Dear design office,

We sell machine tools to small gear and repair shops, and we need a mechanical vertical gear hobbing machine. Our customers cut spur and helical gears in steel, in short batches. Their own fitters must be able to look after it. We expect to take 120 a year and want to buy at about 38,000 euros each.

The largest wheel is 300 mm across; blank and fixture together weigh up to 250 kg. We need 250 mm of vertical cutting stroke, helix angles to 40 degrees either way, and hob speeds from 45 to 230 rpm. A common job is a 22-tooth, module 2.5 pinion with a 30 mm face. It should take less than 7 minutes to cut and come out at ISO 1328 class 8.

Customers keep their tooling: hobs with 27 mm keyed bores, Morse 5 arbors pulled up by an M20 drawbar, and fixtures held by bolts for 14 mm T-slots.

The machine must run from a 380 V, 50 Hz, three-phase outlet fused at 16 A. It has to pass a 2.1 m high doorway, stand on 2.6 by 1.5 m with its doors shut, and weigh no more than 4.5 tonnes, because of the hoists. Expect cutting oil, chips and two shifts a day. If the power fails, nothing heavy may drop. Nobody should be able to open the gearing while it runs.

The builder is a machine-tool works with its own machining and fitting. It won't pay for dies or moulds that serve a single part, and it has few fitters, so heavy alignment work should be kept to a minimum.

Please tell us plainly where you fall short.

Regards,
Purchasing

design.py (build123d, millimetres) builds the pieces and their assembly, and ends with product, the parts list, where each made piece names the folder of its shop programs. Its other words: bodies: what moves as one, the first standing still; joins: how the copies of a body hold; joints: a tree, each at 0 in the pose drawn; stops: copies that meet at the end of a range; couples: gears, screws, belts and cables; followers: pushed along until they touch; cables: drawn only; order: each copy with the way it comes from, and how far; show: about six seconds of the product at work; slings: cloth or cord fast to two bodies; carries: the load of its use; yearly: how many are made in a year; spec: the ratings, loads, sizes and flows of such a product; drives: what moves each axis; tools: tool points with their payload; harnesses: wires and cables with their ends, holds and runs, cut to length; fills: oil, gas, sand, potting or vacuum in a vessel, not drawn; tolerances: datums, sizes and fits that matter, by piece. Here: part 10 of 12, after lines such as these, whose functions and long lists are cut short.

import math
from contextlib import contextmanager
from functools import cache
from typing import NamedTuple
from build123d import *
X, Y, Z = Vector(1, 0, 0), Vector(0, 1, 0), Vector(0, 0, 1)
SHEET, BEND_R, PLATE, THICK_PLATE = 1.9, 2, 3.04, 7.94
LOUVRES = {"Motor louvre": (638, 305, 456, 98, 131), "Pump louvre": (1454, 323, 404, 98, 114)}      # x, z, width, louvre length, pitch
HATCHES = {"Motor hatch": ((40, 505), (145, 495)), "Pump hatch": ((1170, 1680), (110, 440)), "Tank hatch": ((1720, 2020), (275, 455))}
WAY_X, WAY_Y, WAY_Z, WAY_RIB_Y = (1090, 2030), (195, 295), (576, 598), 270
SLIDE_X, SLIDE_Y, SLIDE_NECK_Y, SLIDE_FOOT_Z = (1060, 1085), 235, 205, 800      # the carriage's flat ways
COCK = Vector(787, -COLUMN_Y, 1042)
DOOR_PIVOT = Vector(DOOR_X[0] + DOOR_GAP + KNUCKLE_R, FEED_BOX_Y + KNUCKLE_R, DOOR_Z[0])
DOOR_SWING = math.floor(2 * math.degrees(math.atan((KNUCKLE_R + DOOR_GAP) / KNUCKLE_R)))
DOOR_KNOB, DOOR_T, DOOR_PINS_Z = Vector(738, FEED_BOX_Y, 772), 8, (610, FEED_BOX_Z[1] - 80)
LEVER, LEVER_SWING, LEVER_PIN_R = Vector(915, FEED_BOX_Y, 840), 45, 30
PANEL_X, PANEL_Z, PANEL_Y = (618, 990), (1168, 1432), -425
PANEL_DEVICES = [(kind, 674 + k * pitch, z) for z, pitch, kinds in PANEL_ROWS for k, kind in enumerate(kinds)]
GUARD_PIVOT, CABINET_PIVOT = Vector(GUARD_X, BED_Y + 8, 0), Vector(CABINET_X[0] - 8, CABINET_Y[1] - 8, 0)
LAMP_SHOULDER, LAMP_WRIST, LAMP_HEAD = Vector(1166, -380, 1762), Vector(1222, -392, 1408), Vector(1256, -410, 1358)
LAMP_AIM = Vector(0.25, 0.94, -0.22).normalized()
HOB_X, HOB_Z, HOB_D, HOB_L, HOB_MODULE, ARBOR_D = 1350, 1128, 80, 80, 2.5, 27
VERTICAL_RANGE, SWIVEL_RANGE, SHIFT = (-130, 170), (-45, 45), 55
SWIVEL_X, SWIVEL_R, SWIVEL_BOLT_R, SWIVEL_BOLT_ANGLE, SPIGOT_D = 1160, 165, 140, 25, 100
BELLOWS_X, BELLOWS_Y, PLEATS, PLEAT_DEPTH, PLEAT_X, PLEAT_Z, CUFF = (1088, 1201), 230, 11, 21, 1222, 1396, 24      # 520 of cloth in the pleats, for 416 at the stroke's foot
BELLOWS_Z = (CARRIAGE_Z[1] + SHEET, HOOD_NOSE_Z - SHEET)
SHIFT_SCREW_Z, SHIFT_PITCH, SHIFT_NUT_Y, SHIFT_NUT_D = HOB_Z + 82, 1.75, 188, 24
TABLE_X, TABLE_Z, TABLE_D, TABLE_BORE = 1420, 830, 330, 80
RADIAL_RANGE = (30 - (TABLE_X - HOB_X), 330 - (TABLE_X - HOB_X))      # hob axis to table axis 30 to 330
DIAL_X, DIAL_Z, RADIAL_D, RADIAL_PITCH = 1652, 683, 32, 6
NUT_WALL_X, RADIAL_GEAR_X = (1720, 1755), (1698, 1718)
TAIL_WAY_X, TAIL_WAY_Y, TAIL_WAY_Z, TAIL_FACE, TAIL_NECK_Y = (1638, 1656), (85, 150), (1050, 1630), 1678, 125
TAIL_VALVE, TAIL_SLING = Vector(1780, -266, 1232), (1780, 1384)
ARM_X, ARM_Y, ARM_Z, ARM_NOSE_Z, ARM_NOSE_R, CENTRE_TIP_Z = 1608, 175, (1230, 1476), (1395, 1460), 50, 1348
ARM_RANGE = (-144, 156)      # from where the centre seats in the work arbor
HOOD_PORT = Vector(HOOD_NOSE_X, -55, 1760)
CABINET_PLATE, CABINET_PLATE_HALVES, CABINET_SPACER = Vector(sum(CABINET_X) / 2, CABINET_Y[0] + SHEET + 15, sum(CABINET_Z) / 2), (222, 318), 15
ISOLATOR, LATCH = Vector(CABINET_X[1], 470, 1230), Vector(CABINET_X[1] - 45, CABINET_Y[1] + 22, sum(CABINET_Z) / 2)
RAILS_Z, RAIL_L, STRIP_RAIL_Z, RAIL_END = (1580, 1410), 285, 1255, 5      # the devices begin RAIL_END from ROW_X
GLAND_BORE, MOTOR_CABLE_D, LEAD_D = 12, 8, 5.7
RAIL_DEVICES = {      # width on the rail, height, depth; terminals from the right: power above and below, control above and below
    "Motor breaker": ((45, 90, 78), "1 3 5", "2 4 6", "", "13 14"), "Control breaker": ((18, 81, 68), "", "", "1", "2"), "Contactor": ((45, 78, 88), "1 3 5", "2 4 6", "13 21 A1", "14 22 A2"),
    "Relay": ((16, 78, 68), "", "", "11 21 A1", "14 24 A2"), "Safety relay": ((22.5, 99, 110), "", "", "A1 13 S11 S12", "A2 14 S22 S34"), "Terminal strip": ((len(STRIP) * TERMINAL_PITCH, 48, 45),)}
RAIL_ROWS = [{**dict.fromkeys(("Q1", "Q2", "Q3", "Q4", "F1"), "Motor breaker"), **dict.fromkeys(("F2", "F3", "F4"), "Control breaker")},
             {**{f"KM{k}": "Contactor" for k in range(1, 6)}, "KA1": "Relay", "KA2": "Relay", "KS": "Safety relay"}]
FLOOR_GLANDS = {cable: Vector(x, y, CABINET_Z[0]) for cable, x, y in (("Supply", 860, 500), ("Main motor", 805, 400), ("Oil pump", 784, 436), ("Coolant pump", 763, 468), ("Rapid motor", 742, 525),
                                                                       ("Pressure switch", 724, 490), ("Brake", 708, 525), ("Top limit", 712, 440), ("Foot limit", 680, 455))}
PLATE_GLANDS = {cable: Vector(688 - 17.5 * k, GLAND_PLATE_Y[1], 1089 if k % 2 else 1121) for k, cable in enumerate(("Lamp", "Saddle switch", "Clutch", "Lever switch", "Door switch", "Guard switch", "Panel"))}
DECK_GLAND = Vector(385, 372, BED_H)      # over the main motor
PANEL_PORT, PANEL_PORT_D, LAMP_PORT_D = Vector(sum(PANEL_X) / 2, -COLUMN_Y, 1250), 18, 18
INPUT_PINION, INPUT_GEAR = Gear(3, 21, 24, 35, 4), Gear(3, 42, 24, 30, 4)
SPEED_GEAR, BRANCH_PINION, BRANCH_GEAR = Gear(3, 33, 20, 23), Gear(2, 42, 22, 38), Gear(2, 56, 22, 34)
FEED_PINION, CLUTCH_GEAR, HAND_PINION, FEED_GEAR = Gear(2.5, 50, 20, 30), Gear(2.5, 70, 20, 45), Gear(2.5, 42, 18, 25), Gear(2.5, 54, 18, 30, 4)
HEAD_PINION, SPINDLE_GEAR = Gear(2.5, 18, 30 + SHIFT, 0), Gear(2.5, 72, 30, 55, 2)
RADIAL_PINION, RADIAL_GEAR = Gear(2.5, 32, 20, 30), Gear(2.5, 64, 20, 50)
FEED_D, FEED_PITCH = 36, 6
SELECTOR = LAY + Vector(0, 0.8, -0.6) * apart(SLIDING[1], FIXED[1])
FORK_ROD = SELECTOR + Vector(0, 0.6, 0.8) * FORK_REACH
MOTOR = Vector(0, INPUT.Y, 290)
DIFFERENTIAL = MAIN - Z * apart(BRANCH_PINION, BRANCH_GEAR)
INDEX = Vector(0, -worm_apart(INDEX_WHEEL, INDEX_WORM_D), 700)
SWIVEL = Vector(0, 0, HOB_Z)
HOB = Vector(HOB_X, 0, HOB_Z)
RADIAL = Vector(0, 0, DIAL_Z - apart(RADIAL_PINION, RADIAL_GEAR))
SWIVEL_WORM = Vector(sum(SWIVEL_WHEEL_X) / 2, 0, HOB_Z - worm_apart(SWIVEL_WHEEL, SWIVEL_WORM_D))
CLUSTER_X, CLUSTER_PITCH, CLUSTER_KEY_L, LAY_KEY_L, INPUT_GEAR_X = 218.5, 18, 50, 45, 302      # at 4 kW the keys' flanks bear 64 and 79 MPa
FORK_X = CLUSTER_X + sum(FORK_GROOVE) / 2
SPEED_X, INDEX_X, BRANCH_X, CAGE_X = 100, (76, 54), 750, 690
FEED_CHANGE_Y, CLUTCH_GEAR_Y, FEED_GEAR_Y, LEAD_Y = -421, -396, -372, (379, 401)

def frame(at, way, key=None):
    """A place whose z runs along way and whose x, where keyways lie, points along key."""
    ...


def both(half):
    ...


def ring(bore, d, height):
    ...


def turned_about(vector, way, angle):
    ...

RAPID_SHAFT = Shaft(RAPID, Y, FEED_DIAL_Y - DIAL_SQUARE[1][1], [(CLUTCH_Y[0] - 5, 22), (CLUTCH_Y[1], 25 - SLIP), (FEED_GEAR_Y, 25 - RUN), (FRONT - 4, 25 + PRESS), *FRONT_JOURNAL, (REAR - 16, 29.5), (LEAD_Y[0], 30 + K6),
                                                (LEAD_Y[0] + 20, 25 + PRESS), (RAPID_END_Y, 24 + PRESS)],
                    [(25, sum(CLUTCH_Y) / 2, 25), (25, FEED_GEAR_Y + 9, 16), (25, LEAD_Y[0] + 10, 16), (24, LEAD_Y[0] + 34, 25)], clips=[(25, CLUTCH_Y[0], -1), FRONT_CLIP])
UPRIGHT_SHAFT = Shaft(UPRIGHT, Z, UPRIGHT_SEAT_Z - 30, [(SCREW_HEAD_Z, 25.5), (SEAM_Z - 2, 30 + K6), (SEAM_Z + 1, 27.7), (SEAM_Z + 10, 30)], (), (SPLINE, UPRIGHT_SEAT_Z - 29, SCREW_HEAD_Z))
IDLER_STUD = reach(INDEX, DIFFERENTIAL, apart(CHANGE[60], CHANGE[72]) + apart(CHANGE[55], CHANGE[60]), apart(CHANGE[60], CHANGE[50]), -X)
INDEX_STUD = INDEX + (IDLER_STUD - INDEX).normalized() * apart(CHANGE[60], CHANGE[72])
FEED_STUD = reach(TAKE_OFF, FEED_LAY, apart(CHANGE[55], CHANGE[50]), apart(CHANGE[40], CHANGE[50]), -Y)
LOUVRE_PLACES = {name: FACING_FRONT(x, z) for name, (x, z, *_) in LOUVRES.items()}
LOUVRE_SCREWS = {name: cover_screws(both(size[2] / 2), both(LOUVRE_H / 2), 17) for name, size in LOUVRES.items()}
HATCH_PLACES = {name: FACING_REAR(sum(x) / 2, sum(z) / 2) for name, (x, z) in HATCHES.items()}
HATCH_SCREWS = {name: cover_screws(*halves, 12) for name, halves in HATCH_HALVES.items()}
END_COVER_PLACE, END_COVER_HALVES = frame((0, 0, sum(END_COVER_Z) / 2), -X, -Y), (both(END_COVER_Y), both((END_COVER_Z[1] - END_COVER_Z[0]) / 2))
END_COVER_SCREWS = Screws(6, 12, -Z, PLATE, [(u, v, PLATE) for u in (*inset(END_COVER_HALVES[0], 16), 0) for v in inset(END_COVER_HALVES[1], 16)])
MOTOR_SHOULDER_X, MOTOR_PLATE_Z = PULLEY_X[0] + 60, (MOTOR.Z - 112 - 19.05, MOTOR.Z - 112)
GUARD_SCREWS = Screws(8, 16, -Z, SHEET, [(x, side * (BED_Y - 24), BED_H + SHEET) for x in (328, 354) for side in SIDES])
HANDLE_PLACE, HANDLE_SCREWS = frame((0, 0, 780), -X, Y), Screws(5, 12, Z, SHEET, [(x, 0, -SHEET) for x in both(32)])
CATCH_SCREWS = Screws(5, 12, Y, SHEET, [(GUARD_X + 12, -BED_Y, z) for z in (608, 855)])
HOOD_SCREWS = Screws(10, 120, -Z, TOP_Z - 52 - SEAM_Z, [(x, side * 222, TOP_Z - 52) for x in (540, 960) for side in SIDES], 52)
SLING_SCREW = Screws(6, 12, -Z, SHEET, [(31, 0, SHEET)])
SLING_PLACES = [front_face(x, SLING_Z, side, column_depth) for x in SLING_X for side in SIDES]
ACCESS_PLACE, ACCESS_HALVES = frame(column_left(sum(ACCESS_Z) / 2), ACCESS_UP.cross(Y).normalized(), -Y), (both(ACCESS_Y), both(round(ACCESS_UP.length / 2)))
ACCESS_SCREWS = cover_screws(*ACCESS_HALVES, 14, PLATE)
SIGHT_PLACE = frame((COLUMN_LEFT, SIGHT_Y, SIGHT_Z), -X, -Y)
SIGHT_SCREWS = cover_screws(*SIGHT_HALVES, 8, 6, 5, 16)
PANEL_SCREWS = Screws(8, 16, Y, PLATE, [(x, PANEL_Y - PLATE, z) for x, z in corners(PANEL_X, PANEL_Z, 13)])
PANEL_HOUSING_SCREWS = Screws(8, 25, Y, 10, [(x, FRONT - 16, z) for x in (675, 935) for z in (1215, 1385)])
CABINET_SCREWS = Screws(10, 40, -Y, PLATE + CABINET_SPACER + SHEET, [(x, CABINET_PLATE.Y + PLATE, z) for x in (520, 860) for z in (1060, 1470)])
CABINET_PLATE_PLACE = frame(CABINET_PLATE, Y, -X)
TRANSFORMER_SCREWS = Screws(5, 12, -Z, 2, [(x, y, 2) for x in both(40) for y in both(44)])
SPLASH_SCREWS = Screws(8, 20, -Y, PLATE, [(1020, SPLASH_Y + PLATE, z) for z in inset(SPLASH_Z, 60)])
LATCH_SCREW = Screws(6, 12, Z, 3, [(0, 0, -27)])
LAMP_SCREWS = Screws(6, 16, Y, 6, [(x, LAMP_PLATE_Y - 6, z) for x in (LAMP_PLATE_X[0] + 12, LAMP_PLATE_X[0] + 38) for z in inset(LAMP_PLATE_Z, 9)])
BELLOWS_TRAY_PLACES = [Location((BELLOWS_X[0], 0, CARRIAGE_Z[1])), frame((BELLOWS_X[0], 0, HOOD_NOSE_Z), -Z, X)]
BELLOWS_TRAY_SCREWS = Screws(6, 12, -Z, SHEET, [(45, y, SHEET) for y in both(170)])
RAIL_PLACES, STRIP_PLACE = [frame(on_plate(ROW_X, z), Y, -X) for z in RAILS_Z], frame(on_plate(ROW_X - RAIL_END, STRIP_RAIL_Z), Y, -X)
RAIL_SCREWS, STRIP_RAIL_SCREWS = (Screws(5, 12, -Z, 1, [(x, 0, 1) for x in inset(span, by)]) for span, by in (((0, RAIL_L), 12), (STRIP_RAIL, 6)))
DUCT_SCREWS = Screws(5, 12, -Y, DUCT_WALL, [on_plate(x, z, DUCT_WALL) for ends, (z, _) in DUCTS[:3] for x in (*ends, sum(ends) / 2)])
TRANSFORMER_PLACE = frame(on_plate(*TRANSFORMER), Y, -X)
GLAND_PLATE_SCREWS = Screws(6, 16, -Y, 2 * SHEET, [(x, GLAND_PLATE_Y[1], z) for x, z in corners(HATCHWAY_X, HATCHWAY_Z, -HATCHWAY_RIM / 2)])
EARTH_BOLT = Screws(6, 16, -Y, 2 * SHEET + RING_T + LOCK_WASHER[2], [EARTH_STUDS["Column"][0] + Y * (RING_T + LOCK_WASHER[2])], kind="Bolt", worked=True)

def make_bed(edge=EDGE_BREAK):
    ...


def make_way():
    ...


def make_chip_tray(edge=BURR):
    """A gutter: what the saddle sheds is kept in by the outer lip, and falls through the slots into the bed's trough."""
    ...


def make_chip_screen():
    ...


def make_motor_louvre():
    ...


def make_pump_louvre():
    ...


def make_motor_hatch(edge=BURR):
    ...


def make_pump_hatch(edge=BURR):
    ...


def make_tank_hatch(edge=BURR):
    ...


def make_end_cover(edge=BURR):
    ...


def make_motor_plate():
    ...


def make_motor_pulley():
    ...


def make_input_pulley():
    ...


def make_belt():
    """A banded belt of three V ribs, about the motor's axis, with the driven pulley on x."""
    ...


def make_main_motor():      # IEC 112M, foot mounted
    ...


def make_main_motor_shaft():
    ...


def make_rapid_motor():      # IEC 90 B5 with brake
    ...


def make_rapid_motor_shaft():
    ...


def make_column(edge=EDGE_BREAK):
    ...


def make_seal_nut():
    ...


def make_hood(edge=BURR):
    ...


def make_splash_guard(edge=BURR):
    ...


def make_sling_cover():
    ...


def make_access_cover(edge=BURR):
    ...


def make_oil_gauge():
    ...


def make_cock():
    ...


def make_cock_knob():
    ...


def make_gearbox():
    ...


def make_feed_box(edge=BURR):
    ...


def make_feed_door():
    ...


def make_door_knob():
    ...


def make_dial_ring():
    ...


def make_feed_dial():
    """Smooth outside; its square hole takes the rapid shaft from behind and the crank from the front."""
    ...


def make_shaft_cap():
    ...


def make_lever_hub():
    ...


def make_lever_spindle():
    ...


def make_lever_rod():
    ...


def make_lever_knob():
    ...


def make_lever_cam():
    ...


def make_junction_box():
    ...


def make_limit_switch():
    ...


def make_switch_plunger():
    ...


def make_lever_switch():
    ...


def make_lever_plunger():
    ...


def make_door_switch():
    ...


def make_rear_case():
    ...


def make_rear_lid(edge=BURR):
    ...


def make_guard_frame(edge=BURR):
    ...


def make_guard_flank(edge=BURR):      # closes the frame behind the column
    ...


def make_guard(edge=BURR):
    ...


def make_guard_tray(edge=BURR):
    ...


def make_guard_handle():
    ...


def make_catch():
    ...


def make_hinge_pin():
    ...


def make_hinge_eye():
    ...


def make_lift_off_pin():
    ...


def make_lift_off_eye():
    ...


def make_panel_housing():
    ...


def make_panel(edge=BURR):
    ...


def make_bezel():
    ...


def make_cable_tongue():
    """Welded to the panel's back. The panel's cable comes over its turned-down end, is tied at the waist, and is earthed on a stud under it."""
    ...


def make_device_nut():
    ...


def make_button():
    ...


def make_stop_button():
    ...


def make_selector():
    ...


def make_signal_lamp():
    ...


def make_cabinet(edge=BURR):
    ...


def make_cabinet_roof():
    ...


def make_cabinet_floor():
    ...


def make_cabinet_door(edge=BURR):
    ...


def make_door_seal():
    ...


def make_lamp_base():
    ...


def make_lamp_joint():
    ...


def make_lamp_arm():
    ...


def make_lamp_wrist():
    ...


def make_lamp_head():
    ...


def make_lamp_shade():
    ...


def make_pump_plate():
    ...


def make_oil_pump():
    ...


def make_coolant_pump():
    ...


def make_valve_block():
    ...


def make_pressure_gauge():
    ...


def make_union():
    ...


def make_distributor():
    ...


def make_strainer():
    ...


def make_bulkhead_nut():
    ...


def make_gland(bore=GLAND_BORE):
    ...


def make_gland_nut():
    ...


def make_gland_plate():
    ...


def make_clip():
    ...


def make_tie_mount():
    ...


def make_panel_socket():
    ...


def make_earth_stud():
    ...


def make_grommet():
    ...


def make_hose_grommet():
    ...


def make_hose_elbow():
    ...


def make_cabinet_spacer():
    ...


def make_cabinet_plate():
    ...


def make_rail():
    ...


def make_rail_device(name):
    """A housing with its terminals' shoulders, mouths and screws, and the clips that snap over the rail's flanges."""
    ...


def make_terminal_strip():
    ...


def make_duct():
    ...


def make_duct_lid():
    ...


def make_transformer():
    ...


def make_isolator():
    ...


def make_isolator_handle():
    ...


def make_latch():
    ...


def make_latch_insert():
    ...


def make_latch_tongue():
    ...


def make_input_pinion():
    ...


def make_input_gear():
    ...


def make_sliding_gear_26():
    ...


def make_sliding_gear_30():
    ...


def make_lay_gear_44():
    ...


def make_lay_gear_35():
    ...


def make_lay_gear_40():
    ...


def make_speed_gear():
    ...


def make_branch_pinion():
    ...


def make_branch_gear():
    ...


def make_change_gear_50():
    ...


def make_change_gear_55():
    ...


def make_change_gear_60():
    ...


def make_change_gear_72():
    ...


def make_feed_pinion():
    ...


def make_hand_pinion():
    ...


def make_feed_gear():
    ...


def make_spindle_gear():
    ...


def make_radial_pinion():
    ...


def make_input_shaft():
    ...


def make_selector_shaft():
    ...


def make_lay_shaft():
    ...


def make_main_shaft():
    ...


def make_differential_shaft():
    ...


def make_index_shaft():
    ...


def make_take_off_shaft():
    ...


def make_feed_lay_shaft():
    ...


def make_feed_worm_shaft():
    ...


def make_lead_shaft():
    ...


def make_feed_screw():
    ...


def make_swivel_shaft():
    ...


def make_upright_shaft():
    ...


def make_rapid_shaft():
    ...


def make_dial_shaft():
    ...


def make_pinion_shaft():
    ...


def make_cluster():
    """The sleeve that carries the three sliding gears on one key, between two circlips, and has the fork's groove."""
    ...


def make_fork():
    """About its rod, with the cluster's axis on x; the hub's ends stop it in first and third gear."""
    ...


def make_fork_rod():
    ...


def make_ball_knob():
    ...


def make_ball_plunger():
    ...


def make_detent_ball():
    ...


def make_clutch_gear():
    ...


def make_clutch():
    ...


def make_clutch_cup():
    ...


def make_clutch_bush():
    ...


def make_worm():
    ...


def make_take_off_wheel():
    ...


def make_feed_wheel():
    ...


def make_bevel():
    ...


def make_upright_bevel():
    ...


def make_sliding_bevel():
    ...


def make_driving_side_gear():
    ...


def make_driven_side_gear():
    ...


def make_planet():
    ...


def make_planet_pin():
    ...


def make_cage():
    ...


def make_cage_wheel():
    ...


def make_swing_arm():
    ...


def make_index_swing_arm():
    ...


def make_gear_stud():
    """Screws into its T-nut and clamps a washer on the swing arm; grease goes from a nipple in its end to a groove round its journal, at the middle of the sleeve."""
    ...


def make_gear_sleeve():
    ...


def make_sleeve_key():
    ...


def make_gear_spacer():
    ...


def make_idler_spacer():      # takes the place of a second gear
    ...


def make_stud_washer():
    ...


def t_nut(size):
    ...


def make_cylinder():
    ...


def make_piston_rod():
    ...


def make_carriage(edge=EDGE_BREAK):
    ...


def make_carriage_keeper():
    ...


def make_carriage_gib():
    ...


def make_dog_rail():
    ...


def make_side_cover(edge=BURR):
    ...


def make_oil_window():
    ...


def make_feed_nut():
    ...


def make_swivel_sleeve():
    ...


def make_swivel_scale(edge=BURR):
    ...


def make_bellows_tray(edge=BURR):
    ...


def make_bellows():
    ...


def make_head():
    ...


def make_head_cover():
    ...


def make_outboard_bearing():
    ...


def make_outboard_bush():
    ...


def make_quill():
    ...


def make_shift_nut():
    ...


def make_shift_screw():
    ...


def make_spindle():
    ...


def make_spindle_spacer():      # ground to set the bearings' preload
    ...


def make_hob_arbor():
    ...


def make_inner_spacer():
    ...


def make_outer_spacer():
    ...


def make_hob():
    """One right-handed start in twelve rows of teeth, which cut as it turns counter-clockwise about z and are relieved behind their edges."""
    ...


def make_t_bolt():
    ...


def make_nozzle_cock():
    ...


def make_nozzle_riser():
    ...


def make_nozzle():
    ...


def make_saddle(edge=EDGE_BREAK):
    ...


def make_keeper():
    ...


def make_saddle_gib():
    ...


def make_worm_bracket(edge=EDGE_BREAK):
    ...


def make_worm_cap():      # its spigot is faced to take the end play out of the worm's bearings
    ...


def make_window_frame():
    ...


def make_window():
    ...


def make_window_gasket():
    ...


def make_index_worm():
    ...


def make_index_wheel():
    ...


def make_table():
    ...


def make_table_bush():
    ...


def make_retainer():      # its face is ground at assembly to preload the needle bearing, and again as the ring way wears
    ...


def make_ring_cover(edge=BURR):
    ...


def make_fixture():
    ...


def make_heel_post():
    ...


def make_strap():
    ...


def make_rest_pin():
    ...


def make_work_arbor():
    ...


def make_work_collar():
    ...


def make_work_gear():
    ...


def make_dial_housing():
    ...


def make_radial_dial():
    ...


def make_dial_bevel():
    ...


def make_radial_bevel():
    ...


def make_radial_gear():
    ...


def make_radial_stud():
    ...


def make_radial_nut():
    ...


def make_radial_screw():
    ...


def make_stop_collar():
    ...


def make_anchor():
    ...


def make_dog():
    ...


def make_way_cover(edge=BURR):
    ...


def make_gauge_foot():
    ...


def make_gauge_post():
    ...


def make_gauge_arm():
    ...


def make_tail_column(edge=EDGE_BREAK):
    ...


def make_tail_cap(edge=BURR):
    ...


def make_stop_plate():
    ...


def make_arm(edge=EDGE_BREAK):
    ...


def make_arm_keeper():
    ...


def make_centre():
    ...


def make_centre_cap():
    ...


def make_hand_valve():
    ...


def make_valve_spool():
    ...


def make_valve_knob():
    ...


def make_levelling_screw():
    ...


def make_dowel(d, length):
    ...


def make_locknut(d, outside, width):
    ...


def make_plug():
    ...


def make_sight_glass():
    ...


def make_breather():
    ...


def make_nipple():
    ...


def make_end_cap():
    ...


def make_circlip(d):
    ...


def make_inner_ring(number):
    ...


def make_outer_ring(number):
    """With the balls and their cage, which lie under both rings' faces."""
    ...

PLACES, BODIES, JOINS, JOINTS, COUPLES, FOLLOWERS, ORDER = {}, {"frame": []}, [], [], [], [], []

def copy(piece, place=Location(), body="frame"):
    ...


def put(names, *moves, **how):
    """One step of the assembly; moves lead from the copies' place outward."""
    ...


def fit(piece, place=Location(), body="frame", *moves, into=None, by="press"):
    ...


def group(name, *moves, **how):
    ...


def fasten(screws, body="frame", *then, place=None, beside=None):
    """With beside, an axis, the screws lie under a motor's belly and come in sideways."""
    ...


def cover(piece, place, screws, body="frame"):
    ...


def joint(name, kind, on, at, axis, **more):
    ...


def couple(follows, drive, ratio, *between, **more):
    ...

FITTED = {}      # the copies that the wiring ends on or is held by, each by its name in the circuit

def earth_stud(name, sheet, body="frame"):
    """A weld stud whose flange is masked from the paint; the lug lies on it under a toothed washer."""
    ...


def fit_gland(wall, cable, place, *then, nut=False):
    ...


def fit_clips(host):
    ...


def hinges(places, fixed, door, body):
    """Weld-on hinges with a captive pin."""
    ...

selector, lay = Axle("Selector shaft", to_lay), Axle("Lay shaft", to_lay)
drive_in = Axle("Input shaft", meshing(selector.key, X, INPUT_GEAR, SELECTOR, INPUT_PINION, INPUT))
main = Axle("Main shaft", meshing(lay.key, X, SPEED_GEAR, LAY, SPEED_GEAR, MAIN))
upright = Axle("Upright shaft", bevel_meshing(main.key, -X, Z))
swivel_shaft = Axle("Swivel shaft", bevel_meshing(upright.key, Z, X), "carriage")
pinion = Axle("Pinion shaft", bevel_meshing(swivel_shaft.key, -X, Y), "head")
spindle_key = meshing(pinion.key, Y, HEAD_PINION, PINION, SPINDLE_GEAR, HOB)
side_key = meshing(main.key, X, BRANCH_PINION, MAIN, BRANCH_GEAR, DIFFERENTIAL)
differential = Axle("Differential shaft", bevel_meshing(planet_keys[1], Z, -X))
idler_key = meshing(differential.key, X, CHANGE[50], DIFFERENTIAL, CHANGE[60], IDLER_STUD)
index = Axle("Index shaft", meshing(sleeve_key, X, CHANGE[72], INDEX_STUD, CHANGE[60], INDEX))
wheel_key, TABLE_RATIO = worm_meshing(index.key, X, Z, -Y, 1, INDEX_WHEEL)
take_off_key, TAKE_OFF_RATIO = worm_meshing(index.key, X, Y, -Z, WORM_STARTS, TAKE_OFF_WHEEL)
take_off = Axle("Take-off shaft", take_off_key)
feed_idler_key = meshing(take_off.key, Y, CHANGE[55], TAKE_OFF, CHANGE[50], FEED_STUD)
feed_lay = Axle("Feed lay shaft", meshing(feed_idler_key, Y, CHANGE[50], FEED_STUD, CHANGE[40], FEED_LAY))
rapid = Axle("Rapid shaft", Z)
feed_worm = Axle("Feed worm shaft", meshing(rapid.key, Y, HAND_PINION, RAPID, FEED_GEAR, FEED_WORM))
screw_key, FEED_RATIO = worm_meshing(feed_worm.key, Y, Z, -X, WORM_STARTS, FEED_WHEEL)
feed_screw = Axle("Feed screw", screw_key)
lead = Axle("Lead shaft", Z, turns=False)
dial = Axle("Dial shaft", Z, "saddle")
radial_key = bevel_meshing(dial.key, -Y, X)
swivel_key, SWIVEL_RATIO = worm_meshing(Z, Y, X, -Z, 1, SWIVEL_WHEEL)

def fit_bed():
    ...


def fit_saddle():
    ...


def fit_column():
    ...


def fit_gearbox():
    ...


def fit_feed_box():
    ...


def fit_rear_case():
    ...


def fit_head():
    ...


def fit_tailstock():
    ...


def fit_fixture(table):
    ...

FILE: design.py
def fit_covers():
    at = Location()
    fit("Hood", at, "frame", Z * 120)
    fasten(HOOD_SCREWS)
    grommet = fit("Hose grommet", frame(HOOD_PORT, X), "frame", X * 20, into="Hood-1")
    fit("Hose elbow", frame(HOOD_PORT, X, -Y), "frame", X * 40, into=grommet)
    for place, body in zip(BELLOWS_TRAY_PLACES, ("carriage", "frame")):
        fit("Bellows tray", place, body, Plane(place).z_dir * 1, X * 200)
        fasten(BELLOWS_TRAY_SCREWS, body, X * 200, place=place)
    fit("Bellows", Location((BELLOWS_X[0], 0, BELLOWS_Z[0])), "carriage", X * 125, -Y * 600, into="Bellows tray-1", by="glue")
    JOINS.append(["Bellows-1", "Bellows tray-2", "glue"])
    cover("Access cover", ACCESS_PLACE, ACCESS_SCREWS)
    cover("Oil gauge", SIGHT_PLACE, SIGHT_SCREWS)
    cock = frame(COCK, -Y, turned_about(X, Y, 20))
    put([copy("Cock", cock), copy("Cock knob", cock, "cock")], -Y * 100)
    with group("lamp", -Y * 60):
        put([copy("Lamp base"), copy("Lamp joint", frame(LAMP_SHOULDER, Y)), copy("Lamp arm", at, "lamp"), copy("Lamp wrist", Location(LAMP_WRIST), "lamp"), copy("Lamp head", at, "lamp"),
             copy("Lamp shade", frame(LAMP_HEAD, LAMP_AIM), "lamp")])
    fasten(LAMP_SCREWS)
    with group("guard frame", -X * 450):
        fit("Guard frame")
        fit("Guard flank", at, "frame", X * 20, into="Guard frame-1", by="weld")
        put([copy(piece, frame(Vector(p) + Y * SHEET, Y, X)) for piece, p in zip(("Catch", "Guard switch"), CATCH_SCREWS.seats)], Y * 40)
        fasten(CATCH_SCREWS)
    fasten(GUARD_SCREWS, "frame", -X * 450)
    with group("guard", -X * 400):
        fit("Guard", at, "guard")
        fit("Guard tray", at, "guard", X * 350, into="Guard-1", by="weld")
        fit("Guard handle", HANDLE_PLACE, "guard", -X * 30)
        fasten(HANDLE_SCREWS, "guard", place=HANDLE_PLACE)
    hinges([Location(GUARD_PIVOT + Z * z) for z in (600, 830)], "Guard frame-1", "Guard-1", "guard")
    for name in LOUVRES:
        cover(name, LOUVRE_PLACES[name], LOUVRE_SCREWS[name])
    for name in HATCHES:
        cover(name, HATCH_PLACES[name], HATCH_SCREWS[name])
    cover("End cover", END_COVER_PLACE, END_COVER_SCREWS)


def fit_panel():
    at = Location()
    fit("Panel housing", at, "frame", -Y * 150)
    fasten(PANEL_HOUSING_SCREWS, "frame", -Y * 80)
    fit("Hose grommet", frame(PANEL_PORT, -Y), "frame", -Y * 150, into="Column-1")
    with group("panel", -Y * 100):
        fit("Panel")
        fit("Cable tongue", at, "frame", Y * 30, into="Panel-1", by="weld")
        earth_stud("Panel", "Cable tongue-1")
        for k, (kind, x, z) in enumerate(PANEL_DEVICES):
            place = frame((x, PANEL_Y - PLATE, z), -Y, Z)
            unit = [copy(piece, place) for piece in ([kind] if "lamp" in kind or kind == "Stop button" else ["Button bezel", kind])]
            FITTED["panel", k] = unit[0]
            put(unit, -Y * 60)
        put([copy("Device nut", frame((x, PANEL_Y, z), Y)) for _, x, z in PANEL_DEVICES], Y * 80)
    fasten(PANEL_SCREWS)


CABINET_PIVOTS = [frame(CABINET_PIVOT + Z * z, Z, -Y) for z in (1100, 1560)]


def fit_cabinet():
    at, out = Location(), Y * 250
    for place in SLING_PLACES:
        cover("Sling cover", place, SLING_SCREW)
    fit("Splash guard", at, "frame", Y * 60)
    fasten(SPLASH_SCREWS)
    with group("cabinet", Y * 100):
        fit("Cabinet")
        fit("Cabinet floor", at, "frame", -Z * 40, into="Cabinet-1", by="weld")
        fit("Cabinet roof", at, "frame", Z * 40, into="Cabinet-1", by="weld")
        for stud in ("Cabinet", "Hinge"):
            earth_stud(stud, "Cabinet-1")
        for place in CABINET_PIVOTS:
            fit("Lift-off pin", place, "frame", -X * 30, into="Cabinet-1", by="weld")
        for cable, mouth in FLOOR_GLANDS.items():
            fit_gland("cabinet", cable, frame(mouth, -Z), nut=True)
    put([copy("Cabinet spacer", frame((x, CABINET_PLATE.Y, z), -Y)) for x, _, z in CABINET_SCREWS.seats], out)
    with group("switchgear", out):
        fit("Cabinet plate", CABINET_PLATE_PLACE)
        for k, (place, row) in enumerate(zip(RAIL_PLACES, RAIL_ROWS)):
            cover("Rail", place, RAIL_SCREWS)
            place = place * Location(X * RAIL_END)
            for tag, piece in row.items():
                FITTED["rail", tag] = fit(piece, place, "frame", Y * 130, into=f"Rail-{k + 1}", by="snap"), place.position
                place = place * Location(X * RAIL_DEVICES[piece][0][0])
        cover("Terminal strip", STRIP_PLACE, STRIP_RAIL_SCREWS)
        fit_clips("Cabinet plate")
        fit("Duct", at, "frame", Y * 150)
        fasten(DUCT_SCREWS, "frame", Y * 120)
        fit("Transformer", TRANSFORMER_PLACE, "frame", Y * 150)
        fasten(TRANSFORMER_SCREWS, "frame", Y * 120, place=TRANSFORMER_PLACE)
    fasten(CABINET_SCREWS, "frame", out)
    fit("Isolator", frame(ISOLATOR, X), "frame", -X * 30, out)
    fit("Isolator handle", frame(ISOLATOR, X), "frame", X * 40)


def fit_wiring():
    """The cables are laid once the gland plate is on, while hood, hatches and the lids of the terminal boxes are off; then ducts and cabinet are shut."""
    at = Location()
    for host in ("Column", "Bed"):
        fit_clips(host)
    fit_gland("bed", "Main motor", frame(DECK_GLAND, Z, Y), Y * 100)
    with group("gland plate", Y * 250):
        fit("Gland plate")
        for cable, mouth in PLATE_GLANDS.items():
            fit_gland("cabinet", cable, frame(mouth, Y), nut=True)
    fasten(GLAND_PLATE_SCREWS, "frame", Y * 250)
    fit("Lock washer", frame(EARTH_BOLT.seats[0], -Y), "frame", Y * 250)
    fasten(EARTH_BOLT, "frame", Y * 250)
    FITTED["earth", "Column"] = BODIES["frame"][-1]
    fit("Duct lid", at, "frame", Y * 250, into="Duct-1", by="snap")
    fit("Door seal", at, "frame", Y * 40, into="Cabinet-1", by="glue")
    with group("cabinet door", Z * 27, -X * 14, Y * 60):
        fit("Cabinet door", at, "cabinet door")
        for place in CABINET_PIVOTS:
            fit("Lift-off eye", place, "cabinet door", -X * 30, into="Cabinet door-1", by="weld")
        earth_stud("Door", "Cabinet door-1", "cabinet door")
        put([copy("Latch", frame(LATCH, Y), "cabinet door"), copy("Latch insert", frame(LATCH, Y), "latch")], Y * 60)
        fit("Device nut", frame(LATCH - Y * SHEET, -Y), "cabinet door", -Y * 60)
        fit("Latch tongue", frame(LATCH, Y), "latch", -Y * 60)
        fasten(LATCH_SCREW, "latch", place=frame(LATCH, Y))


fit_bed()
table_place = fit_saddle()
fit_column()
fit_gearbox()
fit_feed_box()
fit_rear_case()
fit_head()
fit_fixture(table_place)
fit_tailstock()
fit_panel()
fit_cabinet()
fit_wiring()
fit_covers()

# The axes
joint("carriage", "slide", "frame", (SLIDE_X[1], 0, HOB_Z), Z, range=VERTICAL_RANGE, after={"saddle": 200})
joint("saddle", "slide", "frame", (TABLE_X, 0, WAY_Z[1]), X, range=RADIAL_RANGE, holds_by=["Radial nut-1", "Radial screw-1"], after={"arm": ARM_RANGE[1], "carriage": VERTICAL_RANGE[1]})
joint("head", "hinge", "carriage", SWIVEL + X * (SWIVEL_X + 10), X, range=SWIVEL_RANGE, holds_by=["T-bolt-1", "Carriage-1"], after={"carriage": VERTICAL_RANGE[1], "saddle": 200})
joint("quill", "slide", "head", HOB + Y * 165, Y, range=(-SHIFT, 0), holds_by=["Shift nut-1", "Shift screw-1"], after={"saddle": 60})
joint("hob", "hinge", "quill", HOB + Y * 190, Y)
joint("table", "hinge", "saddle", (TABLE_X, 0, 640), Z)
joint("arm", "slide", "saddle", (TAIL_WAY_X[0], 0, sum(ARM_Z) / 2), Z, range=ARM_RANGE)
joint("centre", "hinge", "arm", (TABLE_X, 0, sum(ARM_NOSE_Z) / 2), Z)
# The rest of the gear train
joint("motor", "hinge", "frame", MOTOR + X * (MOTOR_SHOULDER_X + 40), X)
joint("fork", "slide", "frame", FORK_ROD + X * FORK_X, X, range=both(2 * CLUSTER_PITCH), holds_by=["Detent ball-1", "Fork rod-1"])
joint("cluster", "hinge", "fork", SELECTOR + X * FORK_X, X)
joint("sliding bevel", "hinge", "carriage", UPRIGHT_SHAFT.point(HOB_Z + 90), Z)
joint("side gear", "hinge", "frame", DIFFERENTIAL + X * BRANCH_X, X)
joint("idler", "hinge", "frame", IDLER_STUD + X * INDEX_X[0], X)
joint("index sleeve", "hinge", "frame", INDEX_STUD + X * INDEX_X[0], X)
joint("feed idler", "hinge", "frame", FEED_STUD + Y * FEED_CHANGE_Y, Y)
joint("index worm", "hinge", "saddle", INDEX + X * TABLE_X, X)
joint("clutch gear", "hinge", "frame", RAPID_SHAFT.point(CLUTCH_GEAR_Y), Y)
joint("radial nut", "hinge", "saddle", RADIAL + X * sum(NUT_WALL_X) / 2, X)
joint("radial bevel", "hinge", "saddle", (RADIAL_GEAR_X[0], 0, DIAL_Z), X)
joint("shift screw", "hinge", "head", (HOB_X, 110, SHIFT_SCREW_Z), Y)
joint("swivel worm", "hinge", "carriage", SWIVEL_WORM, Y)
# Handles and doors
joint("lever", "hinge", "frame", LEVER, Y, range=(0, LEVER_SWING), holds_by=["Wave washer-1", "Feed box-1"])
joint("cock", "hinge", "frame", COCK, Y, range=(0, 90), holds_by=["Cock knob-1", "Cock-1"])
joint("valve", "hinge", "saddle", TAIL_VALVE, Y, range=both(45), holds_by=["Valve spool-1", "Hand valve-1"])
joint("lamp", "hinge", "frame", LAMP_SHOULDER, Y, range=(-60, 0), holds_by=["Lamp arm-1", "Lamp base-1"])
joint("feed door", "hinge", "frame", DOOR_PIVOT + Z * 100, -Z, range=(0, DOOR_SWING), holds_by="hand", after={"door knob": 90})
joint("door knob", "hinge", "feed door", DOOR_KNOB + Y * 6, Y, range=(0, 90), holds_by=["Knob washer-1", "Feed door-1"])
joint("guard", "hinge", "frame", GUARD_PIVOT + Z * 630, -Z, range=(0, 155), holds_by="hand")
joint("cabinet door", "hinge", "frame", CABINET_PIVOT + Z * 1140, Z, range=(0, 203), holds_by="hand", lifts_off=True, after={"latch": 90})
joint("latch", "hinge", "cabinet door", LATCH, Y, range=(0, 90), holds_by=["Latch insert-1", "Latch-1"])

# Hob drive, traced back to the motor
couple(pinion.body, "hob", -SPINDLE_GEAR.teeth / HEAD_PINION.teeth, pinion.name, "Spindle gear-1")
couple(swivel_shaft.body, pinion.body, 1, "Bevel-3", "Bevel-4")
couple("sliding bevel", swivel_shaft.body, -1, "Sliding bevel-1", "Bevel-2")
couple(upright.body, "sliding bevel", 1, upright.name, "Sliding bevel-1")
couple(main.body, upright.body, 1, "Bevel-1", "Upright bevel-1")
couple("cluster", lay.body, -1, "Sliding gear 35-1", "Lay gear 35-1")
couple(selector.body, "cluster", 1, selector.name, "Cluster-1")
couple(drive_in.body, selector.body, -INPUT_GEAR.teeth / INPUT_PINION.teeth, "Input pinion-1", "Input gear-1")
couple("motor", drive_in.body, None, "Motor pulley-1", "Input pulley-1", belt="Belt-1")
# Indexing, through the differential
couple("side gear", main.body, -BRANCH_PINION.teeth / BRANCH_GEAR.teeth, "Branch gear-1", "Branch pinion-1")
couple("lower planet", "side gear", -1, "Planet-1", "Driving side gear-1")
couple("upper planet", "side gear", -1, "Planet-2", "Driving side gear-1")
couple(differential.body, "upper planet", 1, "Driven side gear-1", "Planet-2")
couple("index worm", index.body, 1, "Index worm-1", index.name)
couple("table", "index worm", TABLE_RATIO, "Index wheel-1", "Index worm-1")
# Feed: the clutch is out, so the screw turns with the rapid motor
couple(take_off.body, index.body, TAKE_OFF_RATIO, "Take-off wheel-1", "Worm-2")
couple("clutch gear", feed_lay.body, -FEED_PINION.teeth / CLUTCH_GEAR.teeth, "Clutch gear-1", "Feed pinion-1")
couple(feed_screw.body, "carriage", -360 / FEED_PITCH, feed_screw.name, "Feed nut-1")
couple(feed_worm.body, feed_screw.body, 1 / FEED_RATIO, "Worm-3", "Feed wheel-1")
couple(rapid.body, feed_worm.body, -FEED_GEAR.teeth / HAND_PINION.teeth, "Hand pinion-1", "Feed gear-1")
# Depth of cut, hob shift and swivel
couple("radial nut", "saddle", 360 / RADIAL_PITCH, "Radial nut-1", "Radial screw-1")
couple("radial bevel", "radial nut", -RADIAL_GEAR.teeth / RADIAL_PINION.teeth, "Radial pinion-1", "Radial gear-1")
couple(dial.body, "radial bevel", 1, "Dial bevel-1", "Radial bevel-1")
couple("shift screw", "quill", -360 / SHIFT_PITCH, "Shift screw-1", "Shift nut-1")
couple("swivel worm", "head", 1 / SWIVEL_RATIO, "Swivel worm-1", "Swivel wheel-1")


def copies(piece, shape):
    return [place * shape for place in PLACES[piece]]


if __name__ == "__main__":
    assembly = Compound(children=[
        *copies("Bed", make_bed()),  # Bed
        *copies("Levelling screw", make_levelling_screw()),  # Levelling screw
        *copies("Plug", make_plug()),  # Plug
        *copies("Sight glass", make_sight_glass()),  # Sight glass
        *copies("Chip screen", make_chip_screen()),  # Chip screen
        *copies("Strainer", make_strainer()),  # Strainer
        *copies("Bulkhead nut", make_bulkhead_nut()),  # Bulkhead nut
        *copies("Way", make_way()),  # Way
        *copies("Anchor", make_anchor()),  # Anchor
        *copies("Motor plate", make_motor_plate()),  # Motor plate
        *copies("Main motor", make_main_motor()),  # Main motor
        *copies("Main motor shaft", make_main_motor_shaft()),  # Main motor shaft
        *copies("Motor pulley", make_motor_pulley()),  # Motor pulley

        *copies("Stud washer", make_stud_washer()),  # Stud washer
        *copies("Pump plate", make_pump_plate()),  # Pump plate
        *copies("Oil pump", make_oil_pump()),  # Oil pump
        *copies("Coolant pump", make_coolant_pump()),  # Coolant pump
        *copies("Valve block", make_valve_block()),  # Valve block
        *copies("Pressure gauge", make_pressure_gauge()),  # Pressure gauge
        *copies("Union", make_union()),  # Union
        *copies("Oil distributor", make_distributor()),  # Oil distributor
        *copies("Gland", make_gland()),  # Gland
        *copies("Grommet", make_grommet()),  # Grommet
        *copies("Hose grommet", make_hose_grommet()),  # Hose grommet
        *copies("Hose elbow", make_hose_elbow()),  # Hose elbow
        *copies("Saddle", make_saddle()),  # Saddle
        *copies("Table bush", make_table_bush()),  # Table bush
        *copies("Table", make_table()),  # Table
        *copies("Index wheel", make_index_wheel()),  # Index wheel
        *copies("Retainer", make_retainer()),  # Retainer
        *copies("Ring cover", make_ring_cover()),  # Ring cover
        *copies("Worm bracket", make_worm_bracket()),  # Worm bracket
        *copies("Index worm", make_index_worm()),  # Index worm
        *copies("Worm cap", make_worm_cap()),  # Worm cap
        *copies("Window", make_window()),  # Window
        *copies("Window gasket", make_window_gasket()),  # Window gasket
        *copies("Window frame", make_window_frame()),  # Window frame
        *copies("Dial housing", make_dial_housing()),  # Dial housing
        *copies("Dial shaft", make_dial_shaft()),  # Dial shaft
        *copies("Dial bevel", make_dial_bevel()),  # Dial bevel
        *copies("Radial dial", make_radial_dial()),  # Radial dial
        *copies("Radial bevel", make_radial_bevel()),  # Radial bevel
        *copies("Radial pinion", make_radial_pinion()),  # Radial pinion
        *copies("Radial stud", make_radial_stud()),  # Radial stud
        *copies("Radial gear", make_radial_gear()),  # Radial gear
        *copies("Radial nut", make_radial_nut()),  # Radial nut
        *copies("Locknut KM10", make_locknut(50, 70, 13)),  # Locknut KM10
        *copies("Oil nipple", make_nipple()),  # Oil nipple
        *copies("Saddle gib", make_saddle_gib()),  # Saddle gib
        *copies("Keeper", make_keeper()),  # Keeper
        *copies("Radial screw", make_radial_screw()),  # Radial screw
        *copies("Stop collar", make_stop_collar()),  # Stop collar
        *copies("Chip tray", make_chip_tray()),  # Chip tray
        *copies("Junction box", make_junction_box()),  # Junction box
        *copies("Limit switch", make_limit_switch()),  # Limit switch
        *copies("Switch plunger", make_switch_plunger()),  # Switch plunger
        *copies("Dog", make_dog()),  # Dog
        *copies("Way cover", make_way_cover()),  # Way cover
        *copies("Column", make_column()),  # Column
        *copies("End cap", make_end_cap()),  # End cap
        *copies("Upright bevel", make_upright_bevel()),  # Upright bevel
        *copies("Bevel", make_bevel()),  # Bevel
        *copies("Branch pinion", make_branch_pinion()),  # Branch pinion
        *copies("Main shaft", make_main_shaft()),  # Main shaft
        *copies("Cage", make_cage()),  # Cage
        *copies("Driving side gear", make_driving_side_gear()),  # Driving side gear
        *copies("Planet", make_planet()),  # Planet
        *copies("Planet pin", make_planet_pin()),  # Planet pin
        *copies("Driven side gear", make_driven_side_gear()),  # Driven side gear
        *copies("Cage wheel", make_cage_wheel()),  # Cage wheel
        *copies("Branch gear", make_branch_gear()),  # Branch gear
        *copies("Differential shaft", make_differential_shaft()),  # Differential shaft
        *copies("Worm", make_worm()),  # Worm
        *copies("Lead shaft", make_lead_shaft()),  # Lead shaft
        *copies("Index shaft", make_index_shaft()),  # Index shaft
        *copies("Seal nut", make_seal_nut()),  # Seal nut
        *copies("Take-off wheel", make_take_off_wheel()),  # Take-off wheel
        *copies("Take-off shaft", make_take_off_shaft()),  # Take-off shaft
        *copies("Feed lay shaft", make_feed_lay_shaft()),  # Feed lay shaft
        *copies("Cylinder", make_cylinder()),  # Cylinder
        *copies("Piston rod", make_piston_rod()),  # Piston rod
        *copies("Carriage", make_carriage()),  # Carriage
        *copies("Sliding bevel", make_sliding_bevel()),  # Sliding bevel
        *copies("Swivel sleeve", make_swivel_sleeve()),  # Swivel sleeve
        *copies("Swivel shaft", make_swivel_shaft()),  # Swivel shaft
        *copies("Feed nut", make_feed_nut()),  # Feed nut
        *copies("Carriage gib", make_carriage_gib()),  # Carriage gib
        *copies("Swivel scale", make_swivel_scale()),  # Swivel scale
        *copies("Carriage keeper", make_carriage_keeper()),  # Carriage keeper
        *copies("Dog rail", make_dog_rail()),  # Dog rail
        *copies("T-nut 10", t_nut(10)),  # T-nut 10
        *copies("Upright shaft", make_upright_shaft()),  # Upright shaft
        *copies("Locknut KM6", make_locknut(30, 45, 9)),  # Locknut KM6
        *copies("Feed screw", make_feed_screw()),  # Feed screw
        *copies("Feed wheel", make_feed_wheel()),  # Feed wheel
        *copies("Feed worm shaft", make_feed_worm_shaft()),  # Feed worm shaft
        *copies("Rapid shaft", make_rapid_shaft()),  # Rapid shaft
        *copies("Lay shaft", make_lay_shaft()),  # Lay shaft
        *copies("Lay gear 44", make_lay_gear_44()),  # Lay gear 44
        *copies("Lay gear 35", make_lay_gear_35()),  # Lay gear 35
        *copies("Lay gear 40", make_lay_gear_40()),  # Lay gear 40
        *copies("Selector shaft", make_selector_shaft()),  # Selector shaft
        *copies("Cluster", make_cluster()),  # Cluster
        *copies("Sliding gear 26", make_sliding_gear_26()),  # Sliding gear 26
        *copies("Sliding gear 30", make_sliding_gear_30()),  # Sliding gear 30
        *copies("Input gear", make_input_gear()),  # Input gear
        *copies("Input shaft", make_input_shaft()),  # Input shaft
        *copies("Input pinion", make_input_pinion()),  # Input pinion
        *copies("Fork", make_fork()),  # Fork
        *copies("Fork rod", make_fork_rod()),  # Fork rod
        *copies("Gearbox", make_gearbox()),  # Gearbox
        *copies("Breather", make_breather()),  # Breather
        *copies("Ball plunger", make_ball_plunger()),  # Ball plunger
        *copies("Detent ball", make_detent_ball()),  # Detent ball
        *copies("Ball knob", make_ball_knob()),  # Ball knob
        *copies("Input pulley", make_input_pulley()),  # Input pulley
        *copies("Belt", make_belt()),  # Belt
        *copies("Speed gear", make_speed_gear()),  # Speed gear
        *copies("Swing arm", make_swing_arm()),  # Swing arm
        *copies("Index swing arm", make_index_swing_arm()),  # Index swing arm
        *copies("Idler spacer", make_idler_spacer()),  # Idler spacer
        *copies("T-nut 12", t_nut(12)),  # T-nut 12
        *copies("Gear stud", make_gear_stud()),  # Gear stud
        *copies("Gear sleeve", make_gear_sleeve()),  # Gear sleeve
        *copies("Sleeve key", make_sleeve_key()),  # Sleeve key
        *copies("Change gear 50", make_change_gear_50()),  # Change gear 50
        *copies("Change gear 55", make_change_gear_55()),  # Change gear 55
        *copies("Gear spacer", make_gear_spacer()),  # Gear spacer
        *copies("Change gear 72", make_change_gear_72()),  # Change gear 72
        *copies("Change gear 60", make_change_gear_60()),  # Change gear 60
        *copies("Feed gear", make_feed_gear()),  # Feed gear
        *copies("Hand pinion", make_hand_pinion()),  # Hand pinion
        *copies("Feed pinion", make_feed_pinion()),  # Feed pinion
        *copies("Clutch cup", make_clutch_cup()),  # Clutch cup
        *copies("Clutch gear", make_clutch_gear()),  # Clutch gear
        *copies("Clutch bush", make_clutch_bush()),  # Clutch bush
        *copies("Clutch", make_clutch()),  # Clutch
        *copies("Feed box", make_feed_box()),  # Feed box
        *copies("Lever hub", make_lever_hub()),  # Lever hub
        *copies("Lever spindle", make_lever_spindle()),  # Lever spindle
        *copies("Wave washer", ring(17, 30, 0.5)),  # Wave washer
        *copies("Lever cam", make_lever_cam()),  # Lever cam
        *copies("Lever rod", make_lever_rod()),  # Lever rod
        *copies("Lever knob", make_lever_knob()),  # Lever knob
        *copies("Door switch", make_door_switch()),  # Door switch
        *copies("Lever switch", make_lever_switch()),  # Lever switch
        *copies("Lever plunger", make_lever_plunger()),  # Lever plunger
        *copies("Dial ring", make_dial_ring()),  # Dial ring
        *copies("Shaft cap", make_shaft_cap()),  # Shaft cap
        *copies("Feed door", make_feed_door()),  # Feed door
        *copies("Door knob", make_door_knob()),  # Door knob
        *copies("Knob washer", ring(13, 24, 0.5)),  # Knob washer
        *copies("Latch tongue", make_latch_tongue()),  # Latch tongue
        *copies("Feed dial", make_feed_dial()),  # Feed dial
        *copies("Rear case", make_rear_case()),  # Rear case
        *copies("Rapid motor", make_rapid_motor()),  # Rapid motor
        *copies("Rapid motor shaft", make_rapid_motor_shaft()),  # Rapid motor shaft
        *copies("Rear lid", make_rear_lid()),  # Rear lid
        *copies("T-bolt", make_t_bolt()),  # T-bolt
        *copies("Head", make_head()),  # Head
        *copies("Pinion shaft", make_pinion_shaft()),  # Pinion shaft
        *copies("Quill", make_quill()),  # Quill
        *copies("Spindle", make_spindle()),  # Spindle
        *copies("Spindle spacer", make_spindle_spacer()),  # Spindle spacer
        *copies("Spindle gear", make_spindle_gear()),  # Spindle gear
        *copies("Head cover", make_head_cover()),  # Head cover
        *copies("Shift nut", make_shift_nut()),  # Shift nut
        *copies("Shift screw", make_shift_screw()),  # Shift screw
        *copies("Hob arbor", make_hob_arbor()),  # Hob arbor
        *copies("Inner spacer", make_inner_spacer()),  # Inner spacer
        *copies("Hob", make_hob()),  # Hob
        *copies("Outer spacer", make_outer_spacer()),  # Outer spacer
        *copies("Outboard bearing", make_outboard_bearing()),  # Outboard bearing
        *copies("Outboard bush", make_outboard_bush()),  # Outboard bush
        *copies("Nozzle cock", make_nozzle_cock()),  # Nozzle cock
        *copies("Nozzle riser", make_nozzle_riser()),  # Nozzle riser
        *copies("Nozzle", make_nozzle()),  # Nozzle
        *copies("Side cover", make_side_cover()),  # Side cover
        *copies("Oil window", make_oil_window()),  # Oil window
        *copies("T-nut 14", t_nut(14)),  # T-nut 14
        *copies("Fixture", make_fixture()),  # Fixture
        *copies("Work arbor", make_work_arbor()),  # Work arbor
        *copies("Rest pin", make_rest_pin()),  # Rest pin
        *copies("Heel post", make_heel_post()),  # Heel post
        *copies("Strap", make_strap()),  # Strap
        *copies("Work gear", make_work_gear()),  # Work gear
        *copies("Work collar", make_work_collar()),  # Work collar
        *copies("Tail column", make_tail_column()),  # Tail column
        *copies("Stop plate", make_stop_plate()),  # Stop plate
        *copies("Arm", make_arm()),  # Arm
        *copies("Centre", make_centre()),  # Centre
        *copies("Locknut KM4", make_locknut(20, 32, 6)),  # Locknut KM4
        *copies("Centre cap", make_centre_cap()),  # Centre cap
        *copies("Arm keeper", make_arm_keeper()),  # Arm keeper
        *copies("Tail cap", make_tail_cap()),  # Tail cap
        *copies("Hand valve", make_hand_valve()),  # Hand valve
        *copies("Valve spool", make_valve_spool()),  # Valve spool
        *copies("Valve knob", make_valve_knob()),  # Valve knob
        *copies("Sling cover", make_sling_cover()),  # Sling cover
        *copies("Gauge foot", make_gauge_foot()),  # Gauge foot
        *copies("Gauge post", make_gauge_post()),  # Gauge post
        *copies("Gauge arm", make_gauge_arm()),  # Gauge arm
        *copies("Hood", make_hood()),  # Hood
        *copies("Bellows tray", make_bellows_tray()),  # Bellows tray
        *copies("Bellows", make_bellows()),  # Bellows
        *copies("Splash guard", make_splash_guard()),  # Splash guard
        *copies("Access cover", make_access_cover()),  # Access cover
        *copies("Oil gauge", make_oil_gauge()),  # Oil gauge
        *copies("Cock", make_cock()),  # Cock
        *copies("Cock knob", make_cock_knob()),  # Cock knob
        *copies("Panel housing", make_panel_housing()),  # Panel housing
        *copies("Panel", make_panel()),  # Panel
        *copies("Selector", make_selector()),  # Selector
        *copies("Red lamp", make_signal_lamp()),  # Red lamp
        *copies("Green lamp", make_signal_lamp()),  # Green lamp
        *copies("Button bezel", make_bezel()),  # Button bezel
        *copies("Green button", make_button()),  # Green button
        *copies("White button", make_button()),  # White button
        *copies("Black button", make_button()),  # Black button
        *copies("Red button", make_button()),  # Red button
        *copies("Stop button", make_stop_button()),  # Stop button
        *copies("Device nut", make_device_nut()),  # Device nut
        *copies("Lamp base", make_lamp_base()),  # Lamp base
        *copies("Lamp joint", make_lamp_joint()),  # Lamp joint
        *copies("Lamp arm", make_lamp_arm()),  # Lamp arm
        *copies("Lamp wrist", make_lamp_wrist()),  # Lamp wrist
        *copies("Lamp head", make_lamp_head()),  # Lamp head
        *copies("Lamp shade", make_lamp_shade()),  # Lamp shade
        *copies("Guard frame", make_guard_frame()),  # Guard frame
        *copies("Guard flank", make_guard_flank()),  # Guard flank
        *copies("Catch", make_catch()),  # Catch
        *copies("Guard switch", make_catch()),  # Guard switch
        *copies("Guard", make_guard()),  # Guard
        *copies("Guard tray", make_guard_tray()),  # Guard tray
        *copies("Guard handle", make_guard_handle()),  # Guard handle
        *copies("Hinge pin", make_hinge_pin()),  # Hinge pin
        *copies("Hinge eye", make_hinge_eye()),  # Hinge eye
        *copies("Lift-off pin", make_lift_off_pin()),  # Lift-off pin
        *copies("Lift-off eye", make_lift_off_eye()),  # Lift-off eye
        *copies("Earth stud", make_earth_stud()),  # Earth stud
        *copies("Motor louvre", make_motor_louvre()),  # Motor louvre
        *copies("Pump louvre", make_pump_louvre()),  # Pump louvre
        *copies("Motor hatch", make_motor_hatch()),  # Motor hatch
        *copies("Pump hatch", make_pump_hatch()),  # Pump hatch
        *copies("Tank hatch", make_tank_hatch()),  # Tank hatch
        *copies("End cover", make_end_cover()),  # End cover
        *copies("Cabinet", make_cabinet()),  # Cabinet
        *copies("Cabinet floor", make_cabinet_floor()),  # Cabinet floor
        *copies("Cabinet roof", make_cabinet_roof()),  # Cabinet roof
        *copies("Cabinet spacer", make_cabinet_spacer()),  # Cabinet spacer
        *copies("Cabinet plate", make_cabinet_plate()),  # Cabinet plate
        *copies("Rail", make_rail()),  # Rail
        *copies("Motor breaker", make_rail_device("Motor breaker")),  # Motor breaker
        *copies("Control breaker", make_rail_device("Control breaker")),  # Control breaker
        *copies("Contactor", make_rail_device("Contactor")),  # Contactor
        *copies("Safety relay", make_rail_device("Safety relay")),  # Safety relay
        *copies("Terminal strip", make_terminal_strip()),  # Terminal strip
        *copies("Duct", make_duct()),  # Duct
        *copies("Duct lid", make_duct_lid()),  # Duct lid
        *copies("Transformer", make_transformer()),  # Transformer
        *copies("Isolator", make_isolator()),  # Isolator
        *copies("Isolator handle", make_isolator_handle()),  # Isolator handle
        *copies("Gland 6", make_gland(LEAD_D)),  # Gland 6
        *copies("Gland 8", make_gland(MOTOR_CABLE_D)),  # Gland 8
        *copies("Gland nut", make_gland_nut()),  # Gland nut
        *copies("Gland plate", make_gland_plate()),  # Gland plate
        *copies("Clip", make_clip()),  # Clip
        *copies("Tie mount", make_tie_mount()),  # Tie mount
        *copies("Panel socket", make_panel_socket()),  # Panel socket
        *copies("Cable tongue", make_cable_tongue()),  # Cable tongue
        *copies("Door seal", make_door_seal()),  # Door seal
        *copies("Cabinet door", make_cabinet_door()),  # Cabinet door
        *copies("Latch", make_latch()),  # Latch
        *copies("Latch insert", make_latch_insert()),  # Latch insert
        *copies("Bearing 7004 inner", make_inner_ring(7004)),  # Bearing 7004 inner
        *copies("Bearing 7004 outer", make_outer_ring(7004)),  # Bearing 7004 outer
        *copies("Bearing 6009 inner", make_inner_ring(6009)),  # Bearing 6009 inner
        *copies("Bearing 6009 outer", make_outer_ring(6009)),  # Bearing 6009 outer
        *copies("Bearing 6205 inner", make_inner_ring(6205)),  # Bearing 6205 inner
        *copies("Bearing 6205 outer", make_outer_ring(6205)),  # Bearing 6205 outer
        *copies("Bearing 6206 inner", make_inner_ring(6206)),  # Bearing 6206 inner
        *copies("Bearing 6206 outer", make_outer_ring(6206)),  # Bearing 6206 outer
        *copies("Bearing 6207 inner", make_inner_ring(6207)),  # Bearing 6207 inner
        *copies("Bearing 6207 outer", make_outer_ring(6207)),  # Bearing 6207 outer
        *copies("Bearing 7012 inner", make_inner_ring(7012)),  # Bearing 7012 inner
        *copies("Bearing 7012 outer", make_outer_ring(7012)),  # Bearing 7012 outer
        *copies("Bearing 7206 inner", make_inner_ring(7206)),  # Bearing 7206 inner
        *copies("Bearing 7206 outer", make_outer_ring(7206)),  # Bearing 7206 outer
        *copies("Bearing 7208 inner", make_inner_ring(7208)),  # Bearing 7208 inner
        *copies("Bearing 7208 outer", make_outer_ring(7208)),  # Bearing 7208 outer
        *copies("Circlip 25", make_circlip(25)),  # Circlip 25
        *copies("Circlip 30", make_circlip(30)),  # Circlip 30
        *copies("Circlip 45", make_circlip(45)),  # Circlip 45
        *copies("Circlip 50", make_circlip(50)),  # Circlip 50
        *copies("Dowel 4x12", make_dowel(4, 12)),  # Dowel 4x12
        *copies("Dowel 4x28", make_dowel(4, 28)),  # Dowel 4x28
        *copies("Dowel 6x24", make_dowel(6, 24)),  # Dowel 6x24
        *copies("Dowel 6x50", make_dowel(6, 50)),  # Dowel 6x50
        *copies("Dowel 6x80", make_dowel(6, 80)),  # Dowel 6x80
        *copies("Dowel 10x30", make_dowel(10, 30)),  # Dowel 10x30
        *copies("Dowel 16x60", make_dowel(16, 60)),  # Dowel 16x60
